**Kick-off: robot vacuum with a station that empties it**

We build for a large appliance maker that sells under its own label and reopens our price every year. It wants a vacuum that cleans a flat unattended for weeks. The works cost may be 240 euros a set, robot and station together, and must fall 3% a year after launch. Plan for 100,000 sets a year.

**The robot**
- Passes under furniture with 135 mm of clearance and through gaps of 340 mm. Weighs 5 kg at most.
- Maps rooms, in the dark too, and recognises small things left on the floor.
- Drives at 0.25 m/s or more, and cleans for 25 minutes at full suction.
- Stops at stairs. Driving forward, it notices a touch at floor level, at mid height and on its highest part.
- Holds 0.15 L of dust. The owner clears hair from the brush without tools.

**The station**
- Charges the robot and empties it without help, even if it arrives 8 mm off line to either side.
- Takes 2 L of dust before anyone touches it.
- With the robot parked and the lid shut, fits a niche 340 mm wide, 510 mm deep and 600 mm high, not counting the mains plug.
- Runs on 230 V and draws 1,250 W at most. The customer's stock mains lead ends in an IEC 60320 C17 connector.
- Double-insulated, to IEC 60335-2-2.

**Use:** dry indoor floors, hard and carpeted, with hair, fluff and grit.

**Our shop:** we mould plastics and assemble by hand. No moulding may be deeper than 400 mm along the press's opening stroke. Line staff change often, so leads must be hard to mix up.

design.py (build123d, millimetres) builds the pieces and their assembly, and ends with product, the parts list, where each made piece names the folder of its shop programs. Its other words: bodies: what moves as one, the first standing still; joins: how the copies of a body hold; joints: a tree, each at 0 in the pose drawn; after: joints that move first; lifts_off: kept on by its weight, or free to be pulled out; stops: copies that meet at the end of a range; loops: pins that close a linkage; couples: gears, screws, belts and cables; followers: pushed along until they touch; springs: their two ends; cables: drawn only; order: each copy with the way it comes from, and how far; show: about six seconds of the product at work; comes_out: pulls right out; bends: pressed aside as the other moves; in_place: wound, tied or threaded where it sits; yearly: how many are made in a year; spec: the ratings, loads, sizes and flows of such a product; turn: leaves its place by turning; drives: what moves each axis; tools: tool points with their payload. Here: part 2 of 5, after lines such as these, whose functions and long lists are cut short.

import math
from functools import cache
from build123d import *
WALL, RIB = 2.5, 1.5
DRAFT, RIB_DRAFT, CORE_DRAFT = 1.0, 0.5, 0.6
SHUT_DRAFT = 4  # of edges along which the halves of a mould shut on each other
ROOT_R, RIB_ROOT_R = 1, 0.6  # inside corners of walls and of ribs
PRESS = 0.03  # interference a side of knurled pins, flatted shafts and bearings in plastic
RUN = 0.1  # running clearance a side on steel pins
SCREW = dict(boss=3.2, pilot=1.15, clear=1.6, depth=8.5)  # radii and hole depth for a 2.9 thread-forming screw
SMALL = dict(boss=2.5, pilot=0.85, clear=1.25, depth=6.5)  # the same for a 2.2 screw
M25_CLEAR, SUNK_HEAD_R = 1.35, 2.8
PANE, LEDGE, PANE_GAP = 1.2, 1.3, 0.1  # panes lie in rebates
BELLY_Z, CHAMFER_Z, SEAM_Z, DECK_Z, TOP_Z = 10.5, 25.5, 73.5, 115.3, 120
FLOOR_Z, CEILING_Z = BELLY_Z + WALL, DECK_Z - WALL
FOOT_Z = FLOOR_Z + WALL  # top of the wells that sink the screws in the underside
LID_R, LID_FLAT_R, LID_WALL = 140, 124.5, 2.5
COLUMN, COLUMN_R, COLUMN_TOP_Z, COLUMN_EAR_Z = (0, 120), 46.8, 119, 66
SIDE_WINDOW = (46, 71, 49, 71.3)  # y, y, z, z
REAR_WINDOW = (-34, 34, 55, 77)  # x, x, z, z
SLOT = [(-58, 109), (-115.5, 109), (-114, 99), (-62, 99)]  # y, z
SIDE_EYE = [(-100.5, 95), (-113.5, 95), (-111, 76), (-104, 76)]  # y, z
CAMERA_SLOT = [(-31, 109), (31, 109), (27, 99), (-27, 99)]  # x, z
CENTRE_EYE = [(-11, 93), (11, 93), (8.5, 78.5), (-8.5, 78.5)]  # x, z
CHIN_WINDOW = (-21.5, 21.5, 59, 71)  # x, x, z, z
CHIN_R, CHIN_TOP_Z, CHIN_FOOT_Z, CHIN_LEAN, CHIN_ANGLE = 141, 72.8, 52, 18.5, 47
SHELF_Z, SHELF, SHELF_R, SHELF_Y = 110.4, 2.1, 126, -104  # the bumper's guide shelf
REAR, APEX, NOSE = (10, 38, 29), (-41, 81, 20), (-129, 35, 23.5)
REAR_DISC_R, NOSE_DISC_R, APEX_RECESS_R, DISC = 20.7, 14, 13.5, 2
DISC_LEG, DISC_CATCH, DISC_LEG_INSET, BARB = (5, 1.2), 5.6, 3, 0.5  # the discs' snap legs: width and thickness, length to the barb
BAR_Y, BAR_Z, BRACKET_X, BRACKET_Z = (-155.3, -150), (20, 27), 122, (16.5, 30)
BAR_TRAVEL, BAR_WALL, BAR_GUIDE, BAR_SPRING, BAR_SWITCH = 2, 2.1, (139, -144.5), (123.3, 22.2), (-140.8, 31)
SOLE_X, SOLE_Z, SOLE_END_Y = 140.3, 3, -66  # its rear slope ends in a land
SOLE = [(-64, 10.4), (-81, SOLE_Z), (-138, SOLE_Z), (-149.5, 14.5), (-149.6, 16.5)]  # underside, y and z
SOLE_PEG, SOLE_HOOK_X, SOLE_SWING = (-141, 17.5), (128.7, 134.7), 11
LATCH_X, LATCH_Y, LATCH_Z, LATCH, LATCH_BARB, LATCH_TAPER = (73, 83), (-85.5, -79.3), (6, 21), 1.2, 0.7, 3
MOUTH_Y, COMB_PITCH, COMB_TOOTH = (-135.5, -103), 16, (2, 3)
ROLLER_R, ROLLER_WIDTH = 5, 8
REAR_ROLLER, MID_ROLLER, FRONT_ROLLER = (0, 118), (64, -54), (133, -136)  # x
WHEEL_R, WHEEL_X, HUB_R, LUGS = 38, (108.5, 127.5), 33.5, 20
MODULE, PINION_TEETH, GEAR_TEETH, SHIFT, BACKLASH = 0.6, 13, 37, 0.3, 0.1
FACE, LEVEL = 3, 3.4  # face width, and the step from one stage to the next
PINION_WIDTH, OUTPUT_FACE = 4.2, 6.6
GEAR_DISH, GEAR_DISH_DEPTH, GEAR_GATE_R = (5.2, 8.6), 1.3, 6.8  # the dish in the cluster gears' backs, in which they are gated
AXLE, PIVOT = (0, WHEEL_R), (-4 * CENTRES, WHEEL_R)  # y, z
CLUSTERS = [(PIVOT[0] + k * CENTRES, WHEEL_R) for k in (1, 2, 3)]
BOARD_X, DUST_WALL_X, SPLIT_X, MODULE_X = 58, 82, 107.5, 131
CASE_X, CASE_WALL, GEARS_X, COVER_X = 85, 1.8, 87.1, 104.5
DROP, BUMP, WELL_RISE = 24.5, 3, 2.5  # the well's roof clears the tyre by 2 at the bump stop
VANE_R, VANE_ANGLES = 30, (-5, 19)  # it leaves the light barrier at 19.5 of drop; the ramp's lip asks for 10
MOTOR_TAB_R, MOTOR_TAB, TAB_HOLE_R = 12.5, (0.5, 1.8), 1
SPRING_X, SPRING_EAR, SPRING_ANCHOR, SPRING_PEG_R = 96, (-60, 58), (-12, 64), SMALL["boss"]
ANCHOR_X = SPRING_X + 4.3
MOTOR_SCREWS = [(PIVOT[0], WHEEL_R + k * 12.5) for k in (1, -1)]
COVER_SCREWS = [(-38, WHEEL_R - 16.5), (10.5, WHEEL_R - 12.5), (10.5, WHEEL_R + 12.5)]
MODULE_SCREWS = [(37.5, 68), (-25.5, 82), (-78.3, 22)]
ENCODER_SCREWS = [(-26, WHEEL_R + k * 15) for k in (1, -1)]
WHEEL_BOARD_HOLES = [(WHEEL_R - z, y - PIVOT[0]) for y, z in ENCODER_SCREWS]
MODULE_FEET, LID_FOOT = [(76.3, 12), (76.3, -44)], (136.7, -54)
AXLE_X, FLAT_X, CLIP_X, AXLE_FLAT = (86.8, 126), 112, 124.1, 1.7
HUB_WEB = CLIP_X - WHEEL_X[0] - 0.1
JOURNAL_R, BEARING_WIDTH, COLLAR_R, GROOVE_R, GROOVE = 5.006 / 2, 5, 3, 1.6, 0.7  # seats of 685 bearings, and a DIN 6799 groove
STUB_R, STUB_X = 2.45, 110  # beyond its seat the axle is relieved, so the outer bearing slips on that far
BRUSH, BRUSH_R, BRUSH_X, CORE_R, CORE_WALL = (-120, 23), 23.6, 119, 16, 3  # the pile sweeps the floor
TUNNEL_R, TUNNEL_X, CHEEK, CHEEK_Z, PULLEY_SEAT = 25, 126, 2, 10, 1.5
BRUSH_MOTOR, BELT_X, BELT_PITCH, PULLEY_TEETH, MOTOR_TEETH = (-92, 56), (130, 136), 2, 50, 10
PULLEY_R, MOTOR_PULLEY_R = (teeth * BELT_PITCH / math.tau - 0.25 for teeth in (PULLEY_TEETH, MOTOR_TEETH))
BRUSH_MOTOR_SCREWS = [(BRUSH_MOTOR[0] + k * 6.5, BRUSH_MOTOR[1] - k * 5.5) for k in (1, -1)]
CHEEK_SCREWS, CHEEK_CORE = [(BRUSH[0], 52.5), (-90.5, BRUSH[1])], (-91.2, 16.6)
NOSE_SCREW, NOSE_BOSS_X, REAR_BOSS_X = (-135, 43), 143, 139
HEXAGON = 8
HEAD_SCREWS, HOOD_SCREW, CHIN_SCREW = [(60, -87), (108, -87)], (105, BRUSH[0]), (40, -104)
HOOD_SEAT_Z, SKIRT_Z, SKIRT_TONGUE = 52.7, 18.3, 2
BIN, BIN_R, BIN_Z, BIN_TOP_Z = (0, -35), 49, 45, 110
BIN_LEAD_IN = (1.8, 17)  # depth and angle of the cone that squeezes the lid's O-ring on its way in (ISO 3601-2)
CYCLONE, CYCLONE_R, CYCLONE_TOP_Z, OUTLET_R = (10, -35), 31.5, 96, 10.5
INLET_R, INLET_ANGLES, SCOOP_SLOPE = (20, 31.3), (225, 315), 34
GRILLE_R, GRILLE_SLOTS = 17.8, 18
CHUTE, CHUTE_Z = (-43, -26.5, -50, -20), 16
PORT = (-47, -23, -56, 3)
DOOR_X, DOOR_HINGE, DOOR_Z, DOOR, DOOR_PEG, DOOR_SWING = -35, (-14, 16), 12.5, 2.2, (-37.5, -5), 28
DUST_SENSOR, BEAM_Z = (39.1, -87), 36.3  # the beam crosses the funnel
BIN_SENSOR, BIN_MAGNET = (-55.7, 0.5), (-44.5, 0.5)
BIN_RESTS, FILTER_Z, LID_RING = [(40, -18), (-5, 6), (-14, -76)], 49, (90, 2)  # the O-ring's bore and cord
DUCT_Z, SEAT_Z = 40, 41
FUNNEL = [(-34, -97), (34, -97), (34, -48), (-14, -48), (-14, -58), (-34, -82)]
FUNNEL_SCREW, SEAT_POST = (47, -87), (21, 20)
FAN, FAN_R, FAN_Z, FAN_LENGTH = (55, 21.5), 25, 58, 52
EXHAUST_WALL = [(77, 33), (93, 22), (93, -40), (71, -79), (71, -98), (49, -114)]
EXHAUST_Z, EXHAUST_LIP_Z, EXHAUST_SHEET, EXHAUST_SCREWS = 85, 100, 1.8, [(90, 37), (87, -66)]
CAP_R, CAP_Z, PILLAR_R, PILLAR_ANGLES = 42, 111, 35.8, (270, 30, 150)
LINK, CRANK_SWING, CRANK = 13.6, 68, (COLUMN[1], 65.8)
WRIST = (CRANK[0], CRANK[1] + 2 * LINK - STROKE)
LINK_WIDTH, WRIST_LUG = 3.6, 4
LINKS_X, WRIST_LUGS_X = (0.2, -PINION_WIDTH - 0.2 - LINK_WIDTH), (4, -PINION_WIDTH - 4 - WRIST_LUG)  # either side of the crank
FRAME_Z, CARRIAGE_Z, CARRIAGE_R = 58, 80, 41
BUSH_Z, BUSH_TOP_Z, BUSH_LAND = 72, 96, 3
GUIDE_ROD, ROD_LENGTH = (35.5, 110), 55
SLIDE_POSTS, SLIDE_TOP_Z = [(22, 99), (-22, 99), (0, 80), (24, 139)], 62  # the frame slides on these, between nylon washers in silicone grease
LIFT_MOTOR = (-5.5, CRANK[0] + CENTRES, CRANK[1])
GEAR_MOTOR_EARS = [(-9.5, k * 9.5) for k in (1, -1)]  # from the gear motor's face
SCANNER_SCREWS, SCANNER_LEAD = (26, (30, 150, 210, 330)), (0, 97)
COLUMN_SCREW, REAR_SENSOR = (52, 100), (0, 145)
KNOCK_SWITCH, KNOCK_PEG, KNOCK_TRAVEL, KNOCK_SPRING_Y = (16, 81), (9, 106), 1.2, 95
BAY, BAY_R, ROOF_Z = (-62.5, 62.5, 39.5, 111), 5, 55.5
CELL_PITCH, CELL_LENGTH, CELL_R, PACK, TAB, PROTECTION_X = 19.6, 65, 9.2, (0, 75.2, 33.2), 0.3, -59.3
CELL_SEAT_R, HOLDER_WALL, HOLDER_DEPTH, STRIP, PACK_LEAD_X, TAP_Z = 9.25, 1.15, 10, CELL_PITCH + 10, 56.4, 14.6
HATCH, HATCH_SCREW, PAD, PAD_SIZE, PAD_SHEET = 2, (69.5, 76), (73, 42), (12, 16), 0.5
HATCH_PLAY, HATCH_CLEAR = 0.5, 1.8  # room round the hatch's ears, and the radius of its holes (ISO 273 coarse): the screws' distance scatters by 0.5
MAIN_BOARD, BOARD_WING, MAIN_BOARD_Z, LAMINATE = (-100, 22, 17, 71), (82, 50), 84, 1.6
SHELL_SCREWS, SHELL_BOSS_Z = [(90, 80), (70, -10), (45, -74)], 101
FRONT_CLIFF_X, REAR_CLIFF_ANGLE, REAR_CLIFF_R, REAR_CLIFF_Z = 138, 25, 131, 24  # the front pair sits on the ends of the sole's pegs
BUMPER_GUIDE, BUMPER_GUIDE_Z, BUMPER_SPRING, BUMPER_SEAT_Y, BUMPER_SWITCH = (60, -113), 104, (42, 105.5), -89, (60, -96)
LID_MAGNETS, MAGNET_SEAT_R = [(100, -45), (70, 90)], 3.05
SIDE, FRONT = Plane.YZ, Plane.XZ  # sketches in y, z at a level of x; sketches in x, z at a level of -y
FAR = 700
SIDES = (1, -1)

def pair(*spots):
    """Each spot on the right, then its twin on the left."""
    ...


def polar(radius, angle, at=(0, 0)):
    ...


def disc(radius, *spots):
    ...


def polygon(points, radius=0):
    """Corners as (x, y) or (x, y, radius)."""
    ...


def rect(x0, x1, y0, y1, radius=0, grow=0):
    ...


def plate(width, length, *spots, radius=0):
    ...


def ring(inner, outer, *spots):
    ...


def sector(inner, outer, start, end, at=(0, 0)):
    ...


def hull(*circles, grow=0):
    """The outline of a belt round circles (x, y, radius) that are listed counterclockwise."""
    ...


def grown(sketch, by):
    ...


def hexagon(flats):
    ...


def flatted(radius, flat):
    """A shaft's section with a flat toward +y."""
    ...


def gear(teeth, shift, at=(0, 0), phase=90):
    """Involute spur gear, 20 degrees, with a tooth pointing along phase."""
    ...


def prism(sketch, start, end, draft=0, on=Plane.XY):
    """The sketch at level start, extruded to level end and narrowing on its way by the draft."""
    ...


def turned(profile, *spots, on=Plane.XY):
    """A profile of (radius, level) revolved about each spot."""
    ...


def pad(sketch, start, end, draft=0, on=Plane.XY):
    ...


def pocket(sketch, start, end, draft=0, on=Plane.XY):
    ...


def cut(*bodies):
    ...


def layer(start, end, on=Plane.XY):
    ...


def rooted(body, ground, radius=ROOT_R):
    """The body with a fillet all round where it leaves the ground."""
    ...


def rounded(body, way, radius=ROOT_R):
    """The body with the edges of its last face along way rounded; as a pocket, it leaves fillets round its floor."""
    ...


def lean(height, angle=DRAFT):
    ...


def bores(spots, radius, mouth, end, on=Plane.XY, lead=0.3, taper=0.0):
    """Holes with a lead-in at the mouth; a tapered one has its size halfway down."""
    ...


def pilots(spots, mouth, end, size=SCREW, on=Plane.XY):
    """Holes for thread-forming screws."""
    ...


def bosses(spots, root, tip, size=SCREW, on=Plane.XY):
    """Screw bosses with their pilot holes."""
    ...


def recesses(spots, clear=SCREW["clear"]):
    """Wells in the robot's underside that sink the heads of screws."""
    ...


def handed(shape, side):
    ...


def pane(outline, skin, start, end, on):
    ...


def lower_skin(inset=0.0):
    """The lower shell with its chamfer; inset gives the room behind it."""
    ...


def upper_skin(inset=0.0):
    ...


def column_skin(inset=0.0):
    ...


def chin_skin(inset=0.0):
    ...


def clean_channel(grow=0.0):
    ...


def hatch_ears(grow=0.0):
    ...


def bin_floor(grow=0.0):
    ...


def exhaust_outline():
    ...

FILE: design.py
def snap_disc(radius):
    """A cover with two snap legs, and a notch at the bottom of its rim to lever it out."""
    (width, thick), leg = DISC_LEG, radius - DISC_LEG_INSET
    add(turned([(0, 0), (radius - PANE_GAP - 0.3, 0), (radius - PANE_GAP, 0.3), (radius - PANE_GAP, DISC - 0.3), (radius - PANE_GAP - 0.3, DISC), (0, DISC)]))
    pocket(plate(1.8, 4, (radius, 0)), 0, DISC)
    for k in SIDES:
        hook = [(leg - thick, 0.5), (leg, 0.5), (leg, -DISC_CATCH), (leg + BARB, -DISC_CATCH - 0.3), (leg - 0.3, -DISC_CATCH - 2.2), (leg - thick + 0.15, -DISC_CATCH - 2.2)]
        add(prism(polygon([(k * y, z) for y, z in hook]), -width, width, on=SIDE) & prism(plate(width, 3 * radius), 0.5, -2 * DISC_CATCH, RIB_DRAFT))


def make_rear_disc():
    with BuildPart() as cover:
        snap_disc(REAR_DISC_R)
        pocket(plate(18, 9, radius=1.5), DISC, DISC - 0.5)
    return cover.part


def make_nose_disc():
    with BuildPart() as cover:
        snap_disc(NOSE_DISC_R)
    return cover.part


def make_slot_pane(side=1):
    with BuildPart() as glass:
        pane(polygon(SLOT, 1.8), upper_skin, side * 70, side * 150, SIDE)
    return glass.part


def make_eye_pane(side=1):
    with BuildPart() as glass:
        pane(polygon(SIDE_EYE, 1.8), upper_skin, side * 70, side * 150, SIDE)
    return glass.part


def make_side_pane(side=1):
    with BuildPart() as glass:
        pane(rect(*SIDE_WINDOW, 3), lower_skin, side * 110, side * 150, SIDE)
    return glass.part


def make_camera_pane():
    with BuildPart() as glass:
        pane(polygon(CAMERA_SLOT, 2), upper_skin, 130, 150, FRONT)
    return glass.part


def make_centre_pane():
    with BuildPart() as glass:
        pane(polygon(CENTRE_EYE, 2), upper_skin, 130, 150, FRONT)
    return glass.part


def make_chin_pane():
    with BuildPart() as glass:
        pane(rect(*CHIN_WINDOW, 1.6), chin_skin, 128, 150, FRONT)
    return glass.part


def make_rear_pane():
    with BuildPart() as glass:
        pane(rect(*REAR_WINDOW, 5), column_skin, -135, -170, FRONT)
    return glass.part


def pillars(centre=COLUMN):
    return [polar(PILLAR_R, angle, centre) for angle in PILLAR_ANGLES]


def make_lidar_cap():
    with BuildPart() as cap:
        add(turned([(0, TOP_Z), (CAP_R - 2.2, TOP_Z), (CAP_R, TOP_Z - 0.9), (CAP_R - 0.2, CAP_Z), (CAP_R - 1.9, CAP_Z), (CAP_R - 2.2, TOP_Z - 2), (0, TOP_Z - 2)]))
        # the skirt is cut away at each pillar
        pocket(Sketch([sector(CAP_R - 3, CAP_R + 1, a - 29, a + 29).face() for a in PILLAR_ANGLES]), CAP_Z, CAP_Z + 4.5, 8)
        bosses(pillars((0, 0)), TOP_Z - 1.5, CARRIAGE_Z + 2, SMALL)
    return cap.part


def sole_top():
    """Where the top of the side walls falls from the lip."""
    return [(SOLE[-1][0] + 3, SOLE[-1][1]), (SOLE[-1][0] + 9, SOLE[0][1])]


def sole_body(inset=0.0):
    (y0, z0), (y1, z1), (y2, z2), (y3, z3), (y4, z4) = SOLE
    under = [(y0 - 2.5 * inset, z0), (y1 - 0.2 * inset, z1 + inset), (y2 + 0.4 * inset, z2 + inset), (y3 + inset, z3 + 0.4 * inset), (y4 + inset, z4)]
    top = sole_top()
    profile = prism(polygon(under + top), -FAR, FAR, on=SIDE)
    return profile & prism(rect(-SOLE_X + inset, SOLE_X - inset, -FAR, SOLE_END_Y), z4, 0, DRAFT)


def latch_profile():
    """A hairpin spring: its front leg stands on the sole, its rear leg has the barb and ends in a tab for the finger."""
    (front, rear), (low, high) = LATCH_Y, LATCH_Z
    middle, radius, splay = (front + rear) / 2, (rear - front) / 2 - 0.2, 0.2
    crown = high - radius
    legs = [polygon([(edge, foot), (edge + k * LATCH, foot), (edge + k * (splay + LATCH), crown), (edge + k * splay, crown)]) for edge, foot, k in ((front, SOLE_Z + 1, 1), (rear, low, -1))]
    barb = polygon([(rear - 0.5, FLOOR_Z + 0.1), (rear + LATCH_BARB, FLOOR_Z + 0.1), (rear + LATCH_BARB, FLOOR_Z + 0.6), (rear - 0.5, crown)])
    return sector(radius - LATCH, radius, 0, 180, (middle, crown)) + legs + barb


def hook_profile():
    y, z = SOLE_PEG
    reach = SMALL["boss"] + 0.15
    return polygon([(y - reach - 0.15, 12), (y - reach, z + reach), (y + 0.8, z + reach), (y + 0.2, z + reach + 2), (y - reach - 2.2, z + reach + 2), (y - reach - 2.4, 12)])


def tapered(profile, span, side):
    """A hook or latch, or the way that its steel takes through the sole: the flanks lean, so that the mould shuts along them."""
    x0, x1 = (side * x for x in span)
    return prism(profile, x0, x1, on=SIDE) & prism(rect(x0, x1, -FAR, FAR), SOLE_Z, 30, LATCH_TAPER)


def make_sole_plate():
    x, y = FRONT_ROLLER
    mouth_x = BRUSH_X + 2.5
    teeth = [(k * COMB_PITCH, MOUTH_Y[1]) for k in range(-7, 8)]
    with BuildPart() as sole:
        add(sole_body())
        cut(sole_body(2))
        # the rib that closes the brush chamber behind, the idle cap's rest, and the front rollers' inner lugs, which bear on the cheeks
        pad(rect(-TUNNEL_X, TUNNEL_X, BRUSH[0] + TUNNEL_R, BRUSH[0] + TUNNEL_R + WALL), SOLE_Z + 1, FLOOR_Z, RIB_DRAFT)
        pad(plate(4, 2.4, (-TUNNEL_X - 0.8, BRUSH[0])), SOLE_Z + 1, BRUSH[1] - 9, RIB_DRAFT)
        pad(plate(2, 12, (-TUNNEL_X - CHEEK - 1.2, BRUSH[0])), SOLE_Z + 1, BRUSH[1] - 2, RIB_DRAFT)
        pad(plate(2.4, 7, *pair((x - ROLLER_WIDTH / 2 - 1.5, y + 1.3))), SOLE_Z + 1, CHEEK_Z)
        # the ribs that close the chamber's ends and keep dirt from the belt; they stop short of the cheeks' gate vestiges
        for side in SIDES:
            pad(rect(side * (TUNNEL_X - 0.3), side * (TUNNEL_X - 0.3 + RIB), y + 3, BRUSH[0] + TUNNEL_R + WALL), SOLE_Z + 1, CHEEK_Z - 0.7, RIB_DRAFT)
        # the mouth, with a comb along its rear edge that picks hair out of the pile
        pocket(rect(-mouth_x, mouth_x, *MOUTH_Y, 3) - plate(COMB_TOOTH[0], 2 * COMB_TOOTH[1], *teeth), 0, SOLE_Z + 4)
        pocket(plate(ROLLER_WIDTH + 0.6, 2 * ROLLER_R + 1.4, *pair(FRONT_ROLLER)), 0, 12)
        pocket(plate(16, 36, *pair(MID_ROLLER)), 0, 12)
        for side in SIDES:
            pocket(disc(1 - PRESS, (y, ROLLER_R)), side * (x - 8), side * (x + 8), on=SIDE)
            cut(tapered(rect(SOLE_PEG[0] - SMALL["boss"] - 0.3, SOLE_PEG[0], 0, SOLE_PEG[1]), SOLE_HOOK_X, side))
            pocket(rect(side * (LATCH_X[0] - 2), side * (LATCH_X[1] + 3), LATCH_Y[0] + LATCH, 0), 0, 12)
            add([tapered(hook_profile(), SOLE_HOOK_X, side), tapered(latch_profile(), LATCH_X, side)])
    return sole.part


# ================================================================ wheel modules (drawn for the right side)
def module_outline(grow=0.0):
    return hull((*AXLE, 43), (0, WHEEL_R + WELL_RISE, 43), (-60, 57, 11), (*PIVOT, 19.8), (-62, 24, 13), grow=grow)


def module_room(floor):
    """The room for gear case and wheel, open underneath, from the split to a floor at this x."""
    return prism(module_outline(-2), SPLIT_X, floor, RIB_DRAFT, SIDE) + prism(rect(-63, 80, -30, 26), SPLIT_X, floor, SHUT_DRAFT, SIDE)


def module_ears():
    return Sketch([hull((y, z, 3.3), (y + (-30 - y) / 8, z + (WHEEL_R - z) / 8, 3.3)).face() for y, z in MODULE_SCREWS]) - module_outline(-1.2)


def module_plate():
    return module_outline() & rect(-FAR, FAR, 11, FAR)


def motor_box(grow=0.0):
    return hull((*PIVOT, 19), *[(*spot, 4) for spot in ENCODER_SCREWS[::-1]], grow=grow)


def make_wheel_housing(side=1):
    inside = DUST_WALL_X + 2
    with BuildPart() as housing:
        pad(module_plate(), SPLIT_X, DUST_WALL_X, RIB_DRAFT, SIDE)
        cut(rounded(module_room(inside), -Axis.X))
        box = rooted(prism(motor_box() - motor_box(-1.9), DUST_WALL_X + 0.5, BOARD_X, RIB_DRAFT, SIDE), layer(DUST_WALL_X, inside, SIDE))
        add(box & prism(module_plate(), SPLIT_X, BOARD_X, RIB_DRAFT, SIDE))
        pad(module_ears(), SPLIT_X, SPLIT_X - 10, RIB_DRAFT, SIDE)
        pilots(MODULE_SCREWS, SPLIT_X, SPLIT_X - SCREW["depth"], on=SIDE)
        bosses(ENCODER_SCREWS, DUST_WALL_X + 1, BOARD_X, SMALL | dict(boss=3), SIDE)
        # the journal that the gear case swings on, the motor's seat, the vane's slot and the spring's anchor
        pad(disc(6.6, PIVOT), inside - 1, CASE_X + CASE_WALL, on=SIDE)
        pad(disc(8, PIVOT), inside - 1, CASE_X - 0.2, on=SIDE)
        bores([PIVOT], 5, DUST_WALL_X, GEARS_X, SIDE)
        bores(MOTOR_SCREWS, M25_CLEAR, inside, DUST_WALL_X, SIDE, SUNK_HEAD_R - M25_CLEAR)
        pocket(sector(VANE_R - 1.6, VANE_R + 1.6, VANE_ANGLES[0] - DROP, VANE_ANGLES[1] + BUMP, PIVOT), DUST_WALL_X - 0.2, inside, on=SIDE)
        pad(disc(4.2, SPRING_ANCHOR), 2 * SPRING_X - ANCHOR_X, inside - 1, -RIB_DRAFT, SIDE)
        bosses([SPRING_ANCHOR], SPRING_X - 5, ANCHOR_X, SMALL, SIDE)
        pocket(disc(2.2, SPRING_ANCHOR), DUST_WALL_X, SPRING_X - 6.5, DRAFT, SIDE)
        # feet, which stand on the wells in the chassis floor
        for x, y in MODULE_FEET:
            pad(rect(y - 3, y + 3, FOOT_Z, FOOT_Z + 9.5), DUST_WALL_X + 0.5, x - 3.2, RIB_DRAFT, SIDE)
        bores(MODULE_FEET, SCREW["pilot"], FOOT_Z, FOOT_Z + SCREW["depth"])
    return handed(housing.part, side)


def make_wheel_lid(side=1):
    inside = MODULE_X - 2
    with BuildPart() as lid:
        pad(module_plate(), SPLIT_X, MODULE_X, RIB_DRAFT, SIDE)
        cut(rounded(module_room(inside), Axis.X))
        pad(module_ears(), SPLIT_X, SPLIT_X + WALL, 0, SIDE)
        pocket(disc(SCREW["clear"], *MODULE_SCREWS), SPLIT_X, MODULE_X, on=SIDE)
        # the outer bearing of the swinging gear case, the side plate's boss and the third foot
        pad(disc(5, PIVOT), COVER_X + 2.3, inside + 1, -RIB_DRAFT, SIDE)
        bores([PIVOT], 3.15, COVER_X + 2.3, COVER_X + 9, SIDE, 0.5, CORE_DRAFT)
        pocket(disc(3.2, PIVOT), MODULE_X, COVER_X + 11, DRAFT, SIDE)
        bosses([REAR], MODULE_X - 1, REAR_BOSS_X, on=SIDE)
        pad(plate(6, 10, (LID_FOOT[1], FOOT_Z + 5)), MODULE_X - 0.5, LID_FOOT[0] + 3.2, 0, SIDE)
        bores([LID_FOOT], SCREW["pilot"], FOOT_Z, FOOT_Z + SCREW["depth"])
    return handed(lid.part, side)


def case_outline(grow=0.0):
    return hull((*PIVOT, 9.5), (*CLUSTERS[0], 14), (*AXLE, 14), (*CLUSTERS[0], 14), grow=grow)


def cluster_x(k):
    """Where cluster gear k begins."""
    return GEARS_X + k * LEVEL


def cluster_length(k):
    """The last one's small gear is as long as the output gear is wide."""
    return FACE + (OUTPUT_FACE + 0.4 if k == 2 else LEVEL + 0.2)


def make_gear_case(side=1):
    floor = CASE_X + CASE_WALL
    with BuildPart() as case:
        pad(case_outline(), COVER_X, CASE_X, RIB_DRAFT, SIDE)
        pad(hull((*SPRING_EAR, 4), (PIVOT[0], WHEEL_R + 8, 5)), COVER_X, COVER_X - 3, 0, SIDE)
        pad(disc(SMALL["boss"] + 0.3, *COVER_SCREWS), COVER_X, COVER_X - 8, RIB_DRAFT, SIDE)
        cut(rounded(prism(case_outline(-1.6), COVER_X, floor, RIB_DRAFT, SIDE), -Axis.X, RIB_ROOT_R))
        pocket(ring(GEAR_GATE_R - 1, GEAR_GATE_R + 1, CLUSTERS[0]), floor, floor - 0.4, 10, SIDE)  # room for the first gear's gate
        pilots(COVER_SCREWS, COVER_X, COVER_X - SMALL["depth"], SMALL, SIDE)
        pad(disc(SPRING_PEG_R - 0.1, SPRING_EAR), CASE_X - 0.3, COVER_X - 2, -RIB_DRAFT, SIDE)  # it ends at the dust wall, so the hook stays on
        pad(sector(VANE_R - 1.1, VANE_R + 1.1, *VANE_ANGLES, PIVOT), CASE_X + 0.5, BOARD_X + 5, RIB_DRAFT, SIDE)
        for k, centre in enumerate(CLUSTERS):
            pad(disc(2.7, centre), floor - 0.5, cluster_x(k) - 0.1, RIB_DRAFT, SIDE)
            bores([centre], 1.02, cluster_x(k) - 0.1, CASE_X + 0.9, SIDE, 0.2)
        pad(disc(7.2, AXLE), floor - 0.5, floor + 5, RIB_DRAFT, SIDE)
        bores([AXLE], 5.5 - PRESS, floor + 5, floor, SIDE)
        pocket(disc(4, AXLE), floor, CASE_X, on=SIDE)  # the press's anvil backs the inner ring and the axle through this
        bores([PIVOT], 6.75, CASE_X, floor + 0.1, SIDE)
    return handed(case.part, side)


def make_gear_cover():
    """The same for both sides: drawn about the axle, lying on the gear case at z = 0."""
    local = lambda spot: (WHEEL_R - spot[1], spot[0])
    outline = hull((0, PIVOT[0], 9.5), (0, CLUSTERS[0][0], 14), (0, 0, 14), (0, CLUSTERS[0][0], 14))
    ears = pair(local(COVER_SCREWS[0]), local(COVER_SCREWS[1]))
    with BuildPart() as cover:
        pad(outline + disc(SMALL["boss"] + 0.8, *ears), 0, 2)
        pad(disc(7.3), 1, 6.6, DRAFT)
        bores([(0, 0)], 5.5 - PRESS, 0, 5)
        pocket(disc(4), 4, 7)
        add(turned([(0, 1), (3, 1), (3, 7.5), (2.5, 8), (0, 8)], local(PIVOT)))
        stop = GEARS_X + PINION_WIDTH + 0.3 - COVER_X  # keeps the pinion on its shaft
        pad(disc(3.1, local(PIVOT)), 0.5, stop, RIB_DRAFT)
        pocket(disc(1.7, local(PIVOT)), stop, 6.5, DRAFT)
        for k, centre in enumerate(CLUSTERS):
            tip = cluster_x(k) + cluster_length(k) + 0.2 - COVER_X
            pad(disc(2.7, local(centre)), 0.5, tip, RIB_DRAFT)
            pad(disc(2.4, local(centre)), 1, 3.1, DRAFT)
            bores([local(centre)], 1.01 + lean(2.1 - tip, CORE_DRAFT) / 2, tip, 2.1, lead=0.2, taper=CORE_DRAFT)
        pocket(disc(SMALL["clear"], *ears), 0, 2)
    return cover.part


def make_pinion():
    with BuildPart() as pinion:
        pad(gear(PINION_TEETH, SHIFT), 0, PINION_WIDTH)
        pocket(flatted(1.5 - PRESS, 1 - PRESS), 0, PINION_WIDTH)
    return pinion.part


def cluster_gear(length):
    with BuildPart() as cluster:
        pad(gear(GEAR_TEETH, -SHIFT), 0, FACE)
        pad(gear(PINION_TEETH, SHIFT), FACE, length)
        pocket(ring(*GEAR_DISH), 0, GEAR_DISH_DEPTH, DRAFT)
        bores([(0, 0)], 1 + RUN, 0, length, lead=0.2)
    return cluster.part


def make_cluster_gear():
    return cluster_gear(cluster_length(0))


def make_long_cluster_gear():
    return cluster_gear(cluster_length(2))


def make_output_gear():
    with BuildPart() as output:
        pad(gear(GEAR_TEETH, -SHIFT), 0, OUTPUT_FACE)
        pocket(ring(5.6, 8.6), 0, OUTPUT_FACE - 2.4, DRAFT)
        bores([(0, 0)], COLLAR_R - PRESS, 0, OUTPUT_FACE)
    return output.part


def along_axle(x):
    return x - AXLE_X[0]


def make_wheel_axle():
    """Along z from the inner end: two journals of 5, a knurled collar for the gear, two flats for the wheel and a DIN 6799 groove."""
    z = along_axle
    end, clip = z(AXLE_X[1]), z(CLIP_X)
    with BuildPart() as axle:
        add(turned([(0, 0), (JOURNAL_R - 0.3, 0), (JOURNAL_R, 0.3), (JOURNAL_R, BEARING_WIDTH), (COLLAR_R, BEARING_WIDTH), (COLLAR_R, z(COVER_X)),
                    (JOURNAL_R, z(COVER_X)), (JOURNAL_R, z(STUB_X)), (STUB_R, z(STUB_X) + 0.5), (STUB_R, clip), (GROOVE_R, clip), (GROOVE_R, clip + GROOVE),
                    (STUB_R, clip + GROOVE), (STUB_R, end - 0.3), (STUB_R - 0.3, end), (0, end)]))
        pocket(rect(-5, 5, AXLE_FLAT, 5) + rect(-5, 5, -AXLE_FLAT, -5), z(FLAT_X), end)
    return axle.part


def hub_rim():
    """The hub's outside, with eight keys for the tyre."""
    keys = Sketch([plate(2.6, 2, (HUB_R, 0)).face().rotate(Axis.Z, 45 * k) for k in range(8)])
    return prism(disc(HUB_R) + keys, HUB_WEB, 0, RIB_DRAFT) + prism(disc(HUB_R), HUB_WEB, WHEEL_X[1] - WHEEL_X[0], DRAFT)


def make_wheel_hub():
    """Along z from the inner face; the dish overlaps the bearing boss against hair."""
    with BuildPart() as hub:
        add(hub_rim())
        cut(rounded(prism(disc(HUB_R - 2.2), 0, HUB_WEB - 2, DRAFT), Axis.Z))
        cut(rounded(prism(disc(HUB_R - 2.2), WHEEL_X[1] - WHEEL_X[0], HUB_WEB, DRAFT), -Axis.Z))
        web = layer(HUB_WEB - 2, HUB_WEB)
        add(rooted(prism(disc(5), HUB_WEB - 1, FLAT_X - WHEEL_X[0] + 0.1, DRAFT), web))
        add(rooted(prism(ring(8.1, 10), HUB_WEB - 1, 0.5, DRAFT), web))
        pad(Sketch([rect(9, HUB_R - 1.5, -0.7, 0.7).face().rotate(Axis.Z, 60 * k) for k in range(6)]), HUB_WEB - 1, HUB_WEB - 8, RIB_DRAFT)
        pocket(disc(STUB_R + 0.01) & plate(10, 2 * AXLE_FLAT + 0.02), HUB_WEB, 0)  # no draft, so both flats bear all along: 24 MPa at 0.6 N m
    return hub.part


def make_tyre():
    """Moulded over the hub: two staggered rows of teeth with scalloped gaps."""
    width = WHEEL_X[1] - WHEEL_X[0]
    with BuildPart() as tyre:
        pad(disc(WHEEL_R), 0, width)
        for row in (0, 1):
            gaps = [polar(WHEEL_R + 3.6, (k + 0.5 * (1 - row)) * 360 / LUGS) for k in range(LUGS)]
            pocket(disc(5.9, *gaps), row * width, width / 2 + (row - 0.5) * 1.6)
        cut(hub_rim())
    return tyre.part


def make_wheel_board():
    """The same for both sides: drawn about the motor's axis, parts toward the motor on top."""
    with BuildPart() as board:
        pad(hull((0, 0, 19), *[(*spot, 4) for spot in WHEEL_BOARD_HOLES[::-1]]), 0, LAMINATE)
        pocket(disc(1.2, *WHEEL_BOARD_HOLES) + disc(TAB_HOLE_R, *pair((MOTOR_TAB_R, 0))), 0, LAMINATE)
    return board.part


def coil(outer, wire, length):
    with BuildPart() as spring:
        pad(ring(outer / 2 - wire, outer / 2), 0, length)
    return spring.part


SPRING_WIRE = 1.1
HOOK_REACH = SPRING_PEG_R + SPRING_WIRE + 0.05  # the hooks bear on the far sides of their pegs
WHEEL_SPRING = dict(outer=8, wire=SPRING_WIRE, length=math.dist(SPRING_EAR, SPRING_ANCHOR) + 2 * HOOK_REACH)
BAR_COIL = dict(outer=4, wire=0.35, length=BRUSH[0] - TUNNEL_R - WALL - BAR_Y[0] - BAR_WALL - 0.1)
BUMPER_COIL = dict(outer=5.6, wire=0.5, length=BUMPER_SEAT_Y - SHELF_Y - 0.2)
DOOR_SPRING = dict(outer=5.6, wire=0.5, length=BIN_Z - DOOR_Z - DOOR)


def make_wheel_spring():
    outer, wire, length = WHEEL_SPRING.values()
    with BuildPart() as spring:
        pad(ring(outer / 2 - wire, outer / 2), outer - wire, length - outer + wire)
        for eye, neck in ((outer / 2, outer - wire / 2), (length - outer / 2, length - outer + wire / 2)):
            pad(ring(outer / 2 - wire, outer / 2, (0, eye)) + plate(outer - wire, wire, (0, neck)), -wire / 2, wire / 2, on=FRONT)
    return spring.part


def make_bar_spring():
    return coil(**BAR_COIL)


def make_bumper_spring():
    return coil(**BUMPER_COIL)


def make_door_spring():
    return coil(**DOOR_SPRING)


# ================================================================ brush head
def tunnel(grow=0.0, splay=SHUT_DRAFT):
    """The arch over the roller, with walls that splay toward its mouth; the rear one more, for the funnel opens in it."""
    y, z, r = *BRUSH, TUNNEL_R + grow
    rear, knee = polar(r, splay, BRUSH)
    return prism(disc(r, BRUSH) + polygon([(y - r, z), (y - r - lean(z), 0), (rear + lean(knee, splay), 0), (rear, knee)]), -TUNNEL_X, TUNNEL_X, on=SIDE)


def funnel_room(grow=0.0):
    return (grown(polygon(FUNNEL, 3), grow) if grow else polygon(FUNNEL, 3)) - disc(17.6 - grow, CYCLONE)


def funnel_lip():
    """What is taken off the funnel's front wall, so that it ends over the roller in a land and not in a feather edge."""
    y, x, land = FUNNEL[1][1], FUNNEL[1][0] - 2.5, 34.5
    return prism(polygon([(y - 3, land), (y + 0.1, land), (y + 1.6, land - 7.5), (y - 3, land - 7.5)]), -x, x, on=SIDE)


def make_brush_housing():
    (y_top, z_top), (y_rear, z_rear) = CHEEK_SCREWS
    with BuildPart() as housing:
        add(tunnel(WALL, DRAFT) & prism(rect(-FAR, FAR, -FAR, FAR), FLOOR_Z, FAR))
        pad(funnel_room(WALL), FLOOR_Z, DUCT_Z, RIB_DRAFT)
        pad(Sketch([hull((x, y, 4.5), (x, y - 7, 4.5)).face() for x, y in pair(*HEAD_SCREWS, FUNNEL_SCREW)]), FLOOR_Z, FLOOR_Z + 2)
        pad(disc(SCREW["boss"], *pair(*HEAD_SCREWS)), FLOOR_Z + 11.5, FLOOR_Z + 1, -RIB_DRAFT)
        bosses(pair(FUNNEL_SCREW), FLOOR_Z + 1, SEAT_Z)
        bosses(pair(CHIN_SCREW), 35, CHIN_FOOT_Z)
        pad(disc(5, *pair(HOOD_SCREW)), HOOD_SEAT_Z, 45, -DRAFT)
        # lying bosses for the cheeks' screws
        for side in SIDES:
            for y, z, foot in ((y_top, z_top, 45), (y_rear, z_rear, FLOOR_Z)):
                pad(disc(2.8, (y, z)) + polygon([(y - 2.8, z), (y - 3, foot), (y + 3, foot), (y + 2.8, z)]), side * TUNNEL_X, side * (TUNNEL_X - 10), on=SIDE)
            bores(CHEEK_SCREWS, SCREW["pilot"], side * TUNNEL_X, side * (TUNNEL_X - SCREW["depth"]), SIDE)
            pocket(disc(1.5, CHEEK_CORE), side * TUNNEL_X, side * (TUNNEL_X - SCREW["depth"]), DRAFT, SIDE)
        cut(tunnel(), funnel_lip())
        pocket(rect(-FAR, FAR, -FAR, BRUSH[0]), 0, SKIRT_Z)
        # a tongue closes the chamber in front; the sole's lip swings up ahead of it
        skirt = BRUSH[0] - TUNNEL_R - lean(BRUSH[1] - SKIRT_Z)
        pad(rect(1 - TUNNEL_X, TUNNEL_X - 1, skirt - SKIRT_TONGUE, skirt), SKIRT_Z, SOLE[-1][1], DRAFT)
        pocket(funnel_room(), DUCT_Z + 1, FLOOR_Z + 2, RIB_DRAFT)
        pilots(pair(*HEAD_SCREWS), FLOOR_Z, FLOOR_Z + 10)
        # keyed ribs for the dust sensor, and notches for its beam
        pad(plate(5.4, 1.9, *pair((DUST_SENSOR[0] - 0.4, DUST_SENSOR[1]))), BEAM_Z - 6, FLOOR_Z + 1, -RIB_DRAFT)
        pad(plate(1.9, 1.8, *pair(DUST_SENSOR)), BEAM_Z - 7, BEAM_Z - 3)
        pocket(plate(2 * DUST_SENSOR[0] - 4, 3.2, (0, DUST_SENSOR[1])), BEAM_Z - 1.6, DUCT_Z, -DRAFT)
        pocket(disc(3.1, *pair(HOOD_SCREW)), 40, HOOD_SEAT_Z - WALL)
        pocket(disc(SCREW["clear"], *pair(HOOD_SCREW)), 40, HOOD_SEAT_Z)
    return housing.part


def cheek_outline():
    body = hull((-143.2, 20, 4), (-136, CHEEK_Z + 3, 3), (-98, CHEEK_Z + 3, 3), (*CHEEK_SCREWS[1], 3.6), (*CHEEK_SCREWS[0], 3.6), (*NOSE_SCREW, 4.5))
    return body + (disc(TUNNEL_R + 2, BRUSH) & rect(-FAR, FAR, 20, FAR))


def cheek(outline):
    """An end wall of the brush chamber, with the boss for the side plate, the peg for sole and cliff sensor, and pegs for the front bar's switch."""
    pad(outline, TUNNEL_X, TUNNEL_X + CHEEK, on=SIDE)
    bosses([NOSE_SCREW], TUNNEL_X + 1, NOSE_BOSS_X, on=SIDE)
    bosses([SOLE_PEG], TUNNEL_X + 1, FRONT_CLIFF_X, SMALL, SIDE)
    pad(disc(0.95, *[(BAR_SWITCH[0], BAR_SWITCH[1] + k * 3.25) for k in SIDES]), TUNNEL_X + 1, TUNNEL_X + CHEEK + 5, on=SIDE)
    pocket(disc(SCREW["clear"], *CHEEK_SCREWS), TUNNEL_X, TUNNEL_X + CHEEK, on=SIDE)

def motor_slots(radius, *spots):
    """Slots along the line to the roller, by which the belt is tensioned."""
    angle = math.degrees(math.atan2(BRUSH_MOTOR[1] - BRUSH[1], BRUSH_MOTOR[0] - BRUSH[0]))
    return Sketch([hull(*[(*polar(k * 0.6, angle, spot), radius) for k in SIDES]).face() for spot in spots])


def make_drive_cheek():
    seat = TUNNEL_X + PULLEY_SEAT
    with BuildPart() as end:
        cheek(cheek_outline() + hull((*BRUSH_MOTOR, 13), (-108, 34, 14)))
        pad(disc(11.5, BRUSH), TUNNEL_X + 1, seat + 5, DRAFT, SIDE)
        bores([BRUSH], 9.5 - PRESS, seat + 5, seat, SIDE, 0.4, CORE_DRAFT)  # seat of a 6800 bearing
        pocket(disc(8, BRUSH), TUNNEL_X, seat, on=SIDE)
        pocket(motor_slots(5.05, BRUSH_MOTOR) + motor_slots(M25_CLEAR, *BRUSH_MOTOR_SCREWS), TUNNEL_X, TUNNEL_X + CHEEK, on=SIDE)
    return end.part


def make_idle_cheek():
    with BuildPart() as end:
        cheek(cheek_outline())
        pocket(disc(7.6, BRUSH) + rect(BRUSH[0] - 7.6, BRUSH[0] + 7.6, 0, BRUSH[1]), TUNNEL_X, TUNNEL_X + CHEEK, on=SIDE)
    return handed(end.part, -1)


def make_idle_cap():
    """Along z from the roller outward; it slides up into the idle cheek's slot and holds a 685 bearing."""
    with BuildPart() as cap:
        pad(disc(7.5) + rect(-9, 0, -7.5, 7.5), 0, 6.6, DRAFT)
        bores([(0, 0)], 5.5 - PRESS, 0, 5, taper=CORE_DRAFT)
        pocket(disc(4), 5, 5.5, 5)
    return cap.part


def make_brush_core():
    with BuildPart() as core:
        pad(ring(CORE_R - CORE_WALL, CORE_R), -BRUSH_X, BRUSH_X)
    return core.part


def plug():
    """Along z from the core's end outward: a flanged cup that is cemented into the core."""
    bore = CORE_R - CORE_WALL - 0.05
    relief = [(bore + 1.4, 0), (bore + 1.3, RIB_ROOT_R, RIB_ROOT_R), (bore, RIB_ROOT_R, RIB_ROOT_R)]  # rounds the spigot's root, clear of the core's edge
    add(turned([(0, 1.8), (CORE_R + 3, 1.8), (CORE_R + 3, 0), *relief, (bore - 0.1, -9.4), (bore - 0.6, -10), (bore - 1.8, -10), (bore - 2, -0.2, ROOT_R), (0, -0.2)]))


def make_drive_plug():
    with BuildPart() as end:
        plug()
        add(rooted(prism(disc(6.6), 0, -5, RIB_DRAFT), layer(-0.2, 2)))
        pocket(hexagon(HEXAGON + 0.2), 1.8, -3.2, CORE_DRAFT)
    return end.part


def make_idle_plug():
    with BuildPart() as end:
        plug()
        add(turned([(0, 1), (3.3, 1), (3.3, 2.5), (2.5 + PRESS, 2.5), (2.5 + PRESS, 7.1), (2.1, 7.5), (0, 7.5)]))
        pocket(disc(1.1), -0.2, 5, DRAFT)
    return end.part


def make_brush_pulley():
    """Along z from the drive cheek's inner face: hexagon, bearing journal, and a dished rim for a 2 mm GT2 belt."""
    start, end = (x - TUNNEL_X for x in BELT_X)
    with BuildPart() as pulley:
        pad(disc(PULLEY_R) - disc(0.6, *[polar(PULLEY_R - 0.15, 360 * k / PULLEY_TEETH) for k in range(PULLEY_TEETH)]), start - 0.4, end + 0.3)
        pad(disc(PULLEY_R + 1.2), end + 0.3, end + 1.5)
        cut(rounded(prism(disc(12.6), start - 0.4, end - 0.6, DRAFT), Axis.Z))
        pad(disc(6), PULLEY_SEAT + 5, end, -DRAFT)
        pad(disc(5 + PRESS), 1, PULLEY_SEAT + 5)
        pad(hexagon(HEXAGON + 0.1), 1, -10, CORE_DRAFT)
        pocket(disc(3), end + 1.5, 2, DRAFT)
        pocket(disc(1.8), 2, -8, DRAFT)
    return pulley.part


# ================================================================ bin and ducts
def inlet_port():
    return sector(*INLET_R, *INLET_ANGLES, CYCLONE)


def scoop_exit():
    """All that lies past the scoop's mouth."""
    return prism(rect(-FAR, FAR, 0, FAR).rotate(Axis.Z, INLET_ANGLES[1]).translate((*CYCLONE, 0)), BIN_Z + 2, BIN_TOP_Z, -3)


def scoop_under(lift):
    """All that lies under the ramp which sends the air up and round the cyclone."""
    x = polar(INLET_R[1], INLET_ANGLES[0], CYCLONE)[0]
    return prism(polygon([(x - 10, BIN_Z - 2), (x + 60, BIN_Z - 2), (x + 60, BIN_Z + 2 + lift + lean(60, SCOOP_SLOPE)), (x - 10, BIN_Z + 2 + lift - lean(4, SCOOP_SLOPE))]), 0, 100, on=FRONT)


def make_bin():
    floor = BIN_Z + 2
    hinge_y, hinge_z = DOOR_HINGE
    inner, outer, (depth, angle) = BIN_R - 2.6, BIN_R - 0.1, BIN_LEAD_IN
    throat = inner + lean(BIN_TOP_Z - depth - floor, RIB_DRAFT)
    with BuildPart() as cup:
        add(turned([(0, BIN_Z), (outer, BIN_Z, 1.8), (outer, floor), (outer - lean(BIN_TOP_Z - floor, RIB_DRAFT), BIN_TOP_Z),
                    (throat + lean(depth, angle), BIN_TOP_Z, 0.2), (throat, BIN_TOP_Z - depth, 1), (inner, floor, ROOT_R), (0, floor)], BIN))
        pad(rect(*PORT, 2, 3), BIN_Z, floor)
        add(rooted(prism(ring(CYCLONE_R, CYCLONE_R + 2.3, CYCLONE), floor - 1, CYCLONE_TOP_Z, RIB_DRAFT), layer(0, floor)))
        pad(ring(GRILLE_R + 0.1, INLET_R[0] - 0.2, CYCLONE) - plate(3.2, 8, (CYCLONE[0], CYCLONE[1] + GRILLE_R)), floor, floor + 6, DRAFT)
        scoop = prism(sector(GRILLE_R + 0.4, CYCLONE_R + 1.2, INLET_ANGLES[0] - 7, INLET_ANGLES[1] + 7, CYCLONE), floor, CYCLONE_TOP_Z, RIB_DRAFT)
        add((scoop & scoop_under(2.4)) - scoop_exit())
        pocket(inlet_port(), BIN_Z, floor)
        cut((prism(sector(*INLET_R, INLET_ANGLES[0], INLET_ANGLES[1] + 5, CYCLONE), floor, CYCLONE_TOP_Z, RIB_DRAFT) & scoop_under(0)) - scoop_exit())
        pocket(disc(OUTLET_R, CYCLONE), BIN_Z, floor)
        # the chute with the door's lugs and the peg for its spring
        add(rooted(prism(rect(*CHUTE, 3, 1.8), BIN_Z + 0.5, CHUTE_Z, RIB_DRAFT), layer(BIN_Z, floor)))
        lugs = lambda length: Sketch([rect(DOOR_X + k * 5.75, DOOR_X + k * 8.45, hinge_y + 3.1, hinge_y + 3.1 - length).face() for k in SIDES])
        pad(lugs(8.5), BIN_Z + 0.5, hinge_z + 2, RIB_DRAFT)
        pad(lugs(6.2), BIN_Z + 0.4, hinge_z - 2.4, RIB_DRAFT)
        pocket(rect(*CHUTE, 3), floor, CHUTE_Z - 0.5, RIB_DRAFT)
        pocket(disc(1 - PRESS, DOOR_HINGE), DOOR_X - 10, DOOR_X + 10, on=SIDE)
        pad(disc(2.1, DOOR_PEG), BIN_Z + 0.5, BIN_Z - 20, DRAFT)
        pad(ring(MAGNET_SEAT_R, MAGNET_SEAT_R + 1.3, BIN_MAGNET), floor, floor + 2)
    return cup.part


def make_grille():
    height = BIN_TOP_Z - BIN_Z - 2
    slots = Sketch([plate(6, 1.8, (GRILLE_R - 1.2, 0)).face().rotate(Axis.Z, 360 * k / GRILLE_SLOTS) for k in range(GRILLE_SLOTS)])
    with BuildPart() as grille:
        pad(ring(GRILLE_R - 2.4, GRILLE_R), 0, height, CORE_DRAFT)
        pad(plate(3, 3, (0, GRILLE_R + 0.5)), 0, 3, DRAFT)  # the key
        pocket(slots, 30, height + 1, -CORE_DRAFT)
    return grille.part


LID_SPIGOT_R, LID_GROOVE_R, LID_GROOVE = BIN_R - 2.25, LID_RING[0] / 2 + 0.3, (-1.8, -4.5)


def make_bin_lid():
    """About the bin's axis, lying on its rim at z = 0; the O-ring in its groove seals and holds it."""
    spigot, (high, low) = LID_SPIGOT_R, LID_GROOVE
    with BuildPart() as lid:
        add(turned([(0, 2), (BIN_R - lean(2), 2), (BIN_R, 0), (spigot, 0), (spigot, high), (LID_GROOVE_R, high), (LID_GROOVE_R, low), (spigot, low),
                    (spigot, low - 1), (spigot - 0.6, low - 1.8), (LID_GROOVE_R - 1.3, low - 1.8), (LID_GROOVE_R - 1.5, 0), (0, 0)]))
        pad(ring(GRILLE_R - 0.4, GRILLE_R + 1.4, (CYCLONE[0] - BIN[0], 0)), 0.5, -5, DRAFT)
        pad(plate(60, 2.4, radius=1), 1.5, TOP_Z - LID_WALL - BIN_TOP_Z, DRAFT)
    return lid.part


def make_filter_seal():
    with BuildPart() as seal:
        pad(ring(OUTLET_R, 15), 0, 3)
    return seal.part


def make_bin_door():
    hinge_y, hinge_z = DOOR_HINGE
    top = DOOR_Z + DOOR
    with BuildPart() as door:
        pad(rect(DOOR_X - 10, DOOR_X + 10, CHUTE[2] - 2.5, CHUTE[3] + 2, 2) + rect(DOOR_X - 5.4, DOOR_X + 5.4, CHUTE[3], PORT[3] - 2), DOOR_Z, top)
        pad(disc(2.6, DOOR_HINGE) + rect(hinge_y - 2.6, hinge_y + 2.6, DOOR_Z + 1, hinge_z), DOOR_X - 5.4, DOOR_X + 5.4, on=SIDE)
        pocket(disc(1 + RUN, DOOR_HINGE), DOOR_X - 10, DOOR_X + 10, on=SIDE)
        pad(disc(2.1, DOOR_PEG), top - 0.5, top + 2.5, 12)
    return door.part


def make_door_seal():
    with BuildPart() as seal:
        outer = (DOOR_X - 10, DOOR_X + 10, CHUTE[2] - 2.5, CHUTE[3] + 1)
        pad(rect(*outer, 2) - rect(*outer, 5.2, -3.2), 0, 2)
    return seal.part


def seat_outline():
    return bin_floor(3.1) + clean_channel(3.2) + rect(-37.5, 37.5, -99, -60)


def air_holes():
    return inlet_port() + disc(OUTLET_R, CYCLONE) + rect(*PORT, 2)


def make_bin_seat():
    x, y = BIN_SENSOR
    with BuildPart() as seat:
        ears = hull((*SEAT_POST, 4.5), (16, 5, 4.5)) + hull(*[(*spot, 4.5) for spot in pair(FUNNEL_SCREW)]) + rect(x - 3, x + 8, y - 3.5, y + 3.5, 1)
        pad(seat_outline() + ears, SEAT_Z, SEAT_Z + 2)
        pad(disc(12, FAN), SEAT_Z + 1, SEAT_Z + 7, DRAFT)
        # the well that guides the bin and keeps hands and dust off the electrics, and three rests that limit the gasket's squeeze
        pad(bin_floor(2.9), SEAT_Z + 1, CEILING_Z - 0.3, RIB_DRAFT)
        cut(rounded(prism(bin_floor(0.3), SEAT_Z + 2, CEILING_Z, -RIB_DRAFT), -Axis.Z))
        pad(disc(2.5, *BIN_RESTS), SEAT_Z + 1, BIN_Z - 0.3)
        pad(plate(1.9, 2.9, BIN_SENSOR), SEAT_Z + 1, SEAT_Z + 5)  # the key of the sensor that sees the bin's magnet
        pocket(air_holes() + disc(SCREW["clear"], SEAT_POST, *pair(FUNNEL_SCREW)), SEAT_Z, SEAT_Z + 2)
        pocket(disc(10.3, FAN), SEAT_Z, SEAT_Z + 7, DRAFT)
    return seat.part


def make_duct_gasket():
    with BuildPart() as gasket:
        pad(seat_outline() - air_holes() - disc(OUTLET_R, FAN) - disc(3.4, *pair(FUNNEL_SCREW)), 0, 1.5)
    return gasket.part


def make_bin_gasket():
    """Narrow rims round the three openings, soft enough for the top lid's magnets to squeeze."""
    x, y = CYCLONE
    bridges = plate(3, 8, (x, y - 15)) + rect(PORT[1], x - OUTLET_R, y - 1.5, y + 1.5)
    with BuildPart() as gasket:
        pad(grown(inlet_port(), 3) + disc(OUTLET_R + 3, CYCLONE) + rect(*PORT, 2, 3) + bridges - air_holes(), 0, 3)
    return gasket.part


def make_fan_boot():
    """About the fan's axis, standing on the bin seat at z = 0; both ends are stretched 5% over their seats."""
    ledge, neck, cuff = FAN_Z - SEAT_Z - 2, 11.4, 0.95 * FAN_R
    with BuildPart() as boot:
        add(turned([(neck, 0), (neck + 2.6, 0), (neck + 2.7, ledge - 2), (cuff + 2.8, ledge - 2, 1), (cuff + 2.8, ledge + 8), (cuff + 0.5, ledge + 8), (cuff, ledge + 7.4),
                    (cuff, ledge), (neck, ledge)]))
    return boot.part


def make_exhaust_duct():
    """Floor and outer wall; the wall is lower where it turns the air onto the heat sink, under the bumper's guide."""
    floor = EXHAUST_Z + EXHAUST_SHEET
    line = [(x - 1.2, y) for x, y in EXHAUST_WALL]
    ears = Sketch([hull((x, y, 4.5), (x - 7, y - math.copysign(9, y), 4.5)).face() for x, y in EXHAUST_SCREWS])
    with BuildPart() as channel:
        pad(grown(exhaust_outline(), 0.6) + ears, EXHAUST_Z, floor)
        for a, b in zip(line, line[1:]):
            pad(hull((*a, 1), (*b, 1)), floor - 0.5, EXHAUST_LIP_Z if b == line[-1] else CEILING_Z - 0.3, RIB_DRAFT)
        pocket(disc(FAN_R + 0.7, FAN) + disc(BIN_R + 3.6, BIN) + disc(6, *SHELL_SCREWS[1:]), EXHAUST_Z, CEILING_Z, -RIB_DRAFT)
        pocket(disc(SCREW["clear"], *EXHAUST_SCREWS), EXHAUST_Z, floor)
        pocket(plate(8, 6, (EXHAUST_WALL[4][0] - 1, BUMPER_SWITCH[1] + 9)), CEILING_Z, CEILING_Z - 4.5, DRAFT)  # for the bumper switch's leads
    return channel.part


def make_fan_pad():
    with BuildPart() as cushion:
        pad(ring(14, FAN_R - 1), 0, 4)
    return cushion.part


# ================================================================ LiDAR lift
def gear_motor_bosses(face, seat, root):
    """The two bosses under a gear motor's ears; face is the middle of its front, and its shaft points to +x."""
    bosses([(face[0] + dx, face[1] + dy) for dx, dy in GEAR_MOTOR_EARS], root, seat, SMALL)


def knock_spring_ends():
    return [(0, KNOCK_SPRING_Y + 0.1 + k * BUMPER_COIL["length"], FRAME_Z + 1) for k in (0, 1)]


def make_lift_frame():
    top = FRAME_Z + 2
    y, z = CRANK
    with BuildPart() as frame:
        pad(disc(CARRIAGE_R + 0.5, COLUMN) & rect(-FAR, FAR, 92, 149), FRAME_Z, top)
        # a knock on the cap pushes the frame back along two pegs, and its crossbar presses the middles of the switches' levers
        bar = KNOCK_SWITCH[1] - 6.6
        pad(rect(-7, 7, bar, 93) + rect(-KNOCK_SWITCH[0] - 8, KNOCK_SWITCH[0] + 8, bar - 3, bar, 1) + disc(1.5, *pair((KNOCK_SWITCH[0], bar))), FRAME_Z, top)
        pocket(Sketch([hull((x, y, 2.1), (x, y - KNOCK_TRAVEL + 0.1, 2.1)).face() for x, y in pair(KNOCK_PEG)]), FRAME_Z, top)
        pad(disc(4.2, *pair(GUIDE_ROD)), top - 0.5, BUSH_Z, DRAFT)
        # rims over and under it stiffen the rods' feet; the upper ones are notched in line with the crank's pin
        rims = lambda a, b: sector(CARRIAGE_R - 1.5, CARRIAGE_R + 0.4, a, b, COLUMN) + sector(CARRIAGE_R - 1.5, CARRIAGE_R + 0.4, 180 - b, 180 - a, COLUMN)
        pad(rims(-40, -4), top - 0.5, BUSH_Z - 4, DRAFT)
        pad(rims(-5, 10), top - 0.5, z - 2.8, DRAFT)
        pad(rims(-7, 25), FRAME_Z + 0.5, FRAME_Z - 5, DRAFT)
        pad(plate(2, 6, (1.4, LIFT_MOTOR[1])), top - 0.5, z - 2, DRAFT)  # keeps the pinion on its shaft
        bores(pair(GUIDE_ROD), 2.09, BUSH_Z, FRAME_Z + 1.2, taper=CORE_DRAFT)
        slots = lambda radius: Sketch([hull((x, y, radius), (x, y - KNOCK_TRAVEL, radius)).face() for x, y in SLIDE_POSTS])
        pad(slots(4.8), top - 0.5, SLIDE_TOP_Z)
        pocket(slots(2.9), FRAME_Z, SLIDE_TOP_Z, -RIB_DRAFT)
        # the window of the spring that brings it forward again, with a tongue in the spring's bore
        pocket(rect(-3.1, 3.1, KNOCK_SPRING_Y, KNOCK_SPRING_Y + 18.3) - plate(3.2, 6, (0, KNOCK_SPRING_Y)), FRAME_Z, top)
        pocket(rect(-PINION_WIDTH - 0.2, 0.2, y - 4, y + 13), FRAME_Z, top)
        for x0, x1 in ((-PINION_WIDTH - 3.2, -PINION_WIDTH - 0.2), (0.2, 3.2)):
            lug = prism(disc(3.3, CRANK) + polygon([(y - 3.3, z), (y - 3.6, top - 0.5), (y + 3.6, top - 0.5), (y + 3.3, z)]), x0, x1, on=SIDE)
            add(lug & prism(rect(x0, x1, y - 5, y + 5), top - 0.5, z + 4, CORE_DRAFT))
        pocket(disc(1.5 - PRESS, CRANK), -10, 5, on=SIDE)
        ears = [(LIFT_MOTOR[0] + dx, LIFT_MOTOR[1] + dy) for dx, dy in GEAR_MOTOR_EARS]
        pad(disc(SMALL["boss"], *ears, REAR_SENSOR), FRAME_Z + 0.5, FRAME_Z - 5, RIB_DRAFT)
        gear_motor_bosses(LIFT_MOTOR, z - 5, FRAME_Z + 1)
        bosses([REAR_SENSOR], FRAME_Z + 1, top + 2, SMALL)
    return frame.part


def make_lift_crank():
    """About its pivot, in the lowered position; the sketch's y is the robot's y and its x points down."""
    knee = polar(LINK, 180 + CRANK_SWING)
    teeth = gear(GEAR_TEETH, -SHIFT) & sector(1, 20, 90 - 1.5 * 360 / GEAR_TEETH, 90 + 8.5 * 360 / GEAR_TEETH)
    with BuildPart() as crank:
        pad(teeth + hull((0, 0, 3.8), (*knee, 3.4)), 0, PINION_WIDTH - 0.2)
        pocket(disc(1.5 + RUN), 0, PINION_WIDTH)
        pocket(disc(1.5 - PRESS, knee), 0, PINION_WIDTH)
    return crank.part


def make_lift_link():
    with BuildPart() as link:
        pad(hull((0, 0, 3.4), (0, LINK, 3.4)), 0, LINK_WIDTH)
        pocket(disc(1.5 + RUN, (0, 0), (0, LINK)), 0, LINK_WIDTH)
    return link.part


def scanner_screws():
    radius, angles = SCANNER_SCREWS
    return [polar(radius, angle, COLUMN) for angle in angles]


def bush_window(side):
    """The relief between a bush's two lands, open to the side."""
    x, y = GUIDE_ROD
    mouth = hull((side * (x - 0.1), y, 2.4), (side * (x + 40), y, 3.1))
    return prism(mouth, BUSH_Z + BUSH_LAND, BUSH_TOP_Z - BUSH_LAND)


def make_lidar_carriage():
    rim, bore = CAP_Z - 9, 2 + RUN
    y, z = WRIST
    # the left bush is oblong, so that the rods' distance can't jam it
    bushes = disc(bore, GUIDE_ROD) + hull(*[(k * 0.3 - GUIDE_ROD[0], GUIDE_ROD[1], bore) for k in SIDES])
    with BuildPart() as carriage:
        pad(disc(CARRIAGE_R, COLUMN), CARRIAGE_Z, rim, RIB_DRAFT)
        cut(rounded(prism(disc(CARRIAGE_R - 1.9, COLUMN), rim, CARRIAGE_Z + 2, RIB_DRAFT), -Axis.Z, RIB_ROOT_R))
        pad(disc(3.8, *pair(GUIDE_ROD)), CARRIAGE_Z + 1, BUSH_TOP_Z, DRAFT)
        pad(disc(3.8, *pair(GUIDE_ROD)), CARRIAGE_Z + 1, BUSH_Z, DRAFT)
        # each bush bears on a straight land at either end: 0.2 of play over 24 lets the beam dip 2 at the lid's front, which it clears by 4
        pocket(bushes, BUSH_Z, BUSH_TOP_Z)
        cut(*[bush_window(side) for side in SIDES])
        for x in WRIST_LUGS_X:
            pad(disc(3.4, WRIST) + polygon([(y - 3.4, z), (y + 3.4, z), (y + 3.7, CARRIAGE_Z + 0.5), (y - 3.7, CARRIAGE_Z + 0.5)]), x, x + WRIST_LUG, on=SIDE)
            pocket(disc(1.5 - PRESS, WRIST), x, x + WRIST_LUG, on=SIDE)
        pocket(disc(M25_CLEAR, *scanner_screws()) + disc(SMALL["clear"], *pillars()) + disc(4, SCANNER_LEAD), CARRIAGE_Z, CARRIAGE_Z + 2)
    return carriage.part


# ================================================================ electrics
def cell_spots():
    """Six columns of two cells, as x and z about the pack's middle."""
    return [((column - 2.5) * CELL_PITCH, row * CELL_PITCH / 2) for column in range(6) for row in SIDES]


def make_cell_holder():
    """A socket for each cell, open at the end so that the links are welded on from outside; they lie on z = 0 between two lips, located by pips."""
    corners = [(a * 2.5 * CELL_PITCH, b * CELL_PITCH / 2, CELL_SEAT_R) for a, b in ((1, 1), (-1, 1), (-1, -1), (1, -1))]
    gaps = [(k * CELL_PITCH, 0) for k in range(-2, 3)]
    with BuildPart() as holder:
        pad(hull(*corners, grow=HOLDER_WALL), HOLDER_DEPTH, -1.2, CORE_DRAFT)
        pocket(plate(5 * CELL_PITCH + 16.4, STRIP + 0.4, radius=2) - disc(1.85, *gaps), -1.2, TAB)
        pocket(disc(CELL_SEAT_R, *cell_spots()), TAB, HOLDER_DEPTH, -CORE_DRAFT)
        pocket(disc(3.2, *gaps), TAB + 1.2, HOLDER_DEPTH, -DRAFT)
        # ways for the pack's two leads, and for the taps from the links' edges
        taps = Sketch([hull((x, k * TAP_Z, 0.6), (x, k * (TAP_Z + 2.6), 1.8)).face() for x, _ in gaps for k in SIDES])
        pocket(disc(1.8, *pair((PACK_LEAD_X, 0))) + taps, -1.2, HOLDER_DEPTH, -CORE_DRAFT)
    return holder.part


def make_cell_link():
    with BuildPart() as link:
        pad(plate(STRIP, STRIP, radius=2) - disc(2), 0, TAB)
    return link.part


def make_cell_tab():
    with BuildPart() as tab:
        pad(plate(16, STRIP, radius=2) - disc(1.5), 0, TAB)
    return tab.part


def make_battery_hatch():
    """It lies flush in the floor; two ribs carry the cell holders."""
    with BuildPart() as hatch:
        pad(rect(*BAY, BAY_R, -0.3) + hatch_ears(), BELLY_Z, BELLY_Z + HATCH, DRAFT)
        pad(plate(100, RIB, *[(0, PACK[1] + k * 29) for k in SIDES]), BELLY_Z + 1, PACK[2] - CELL_PITCH / 2 - CELL_SEAT_R - HOLDER_WALL)
        recesses(pair(HATCH_SCREW), HATCH_CLEAR)
    return hatch.part


PAD_TAB, PAD_BEND = (5, 7), 0.5  # width and height of the tabs; inside radius


def make_charging_pad():
    """Its top face is z = 0; two tabs go up through the floor."""
    half, (width, height) = PAD_SIZE[1] / 2, PAD_TAB
    with BuildPart() as contact:
        pad(plate(*PAD_SIZE, radius=1), -PAD_SHEET, 0)
        for side in SIDES:
            angles = (270, 360) if side > 0 else (180, 270)
            leg = rect(side * (half + PAD_BEND), side * (half + PAD_BEND + PAD_SHEET), PAD_BEND, height)
            pad(sector(PAD_BEND, PAD_BEND + PAD_SHEET, *angles, (side * half, PAD_BEND)) + leg, -width / 2, width / 2, on=SIDE)
    return contact.part
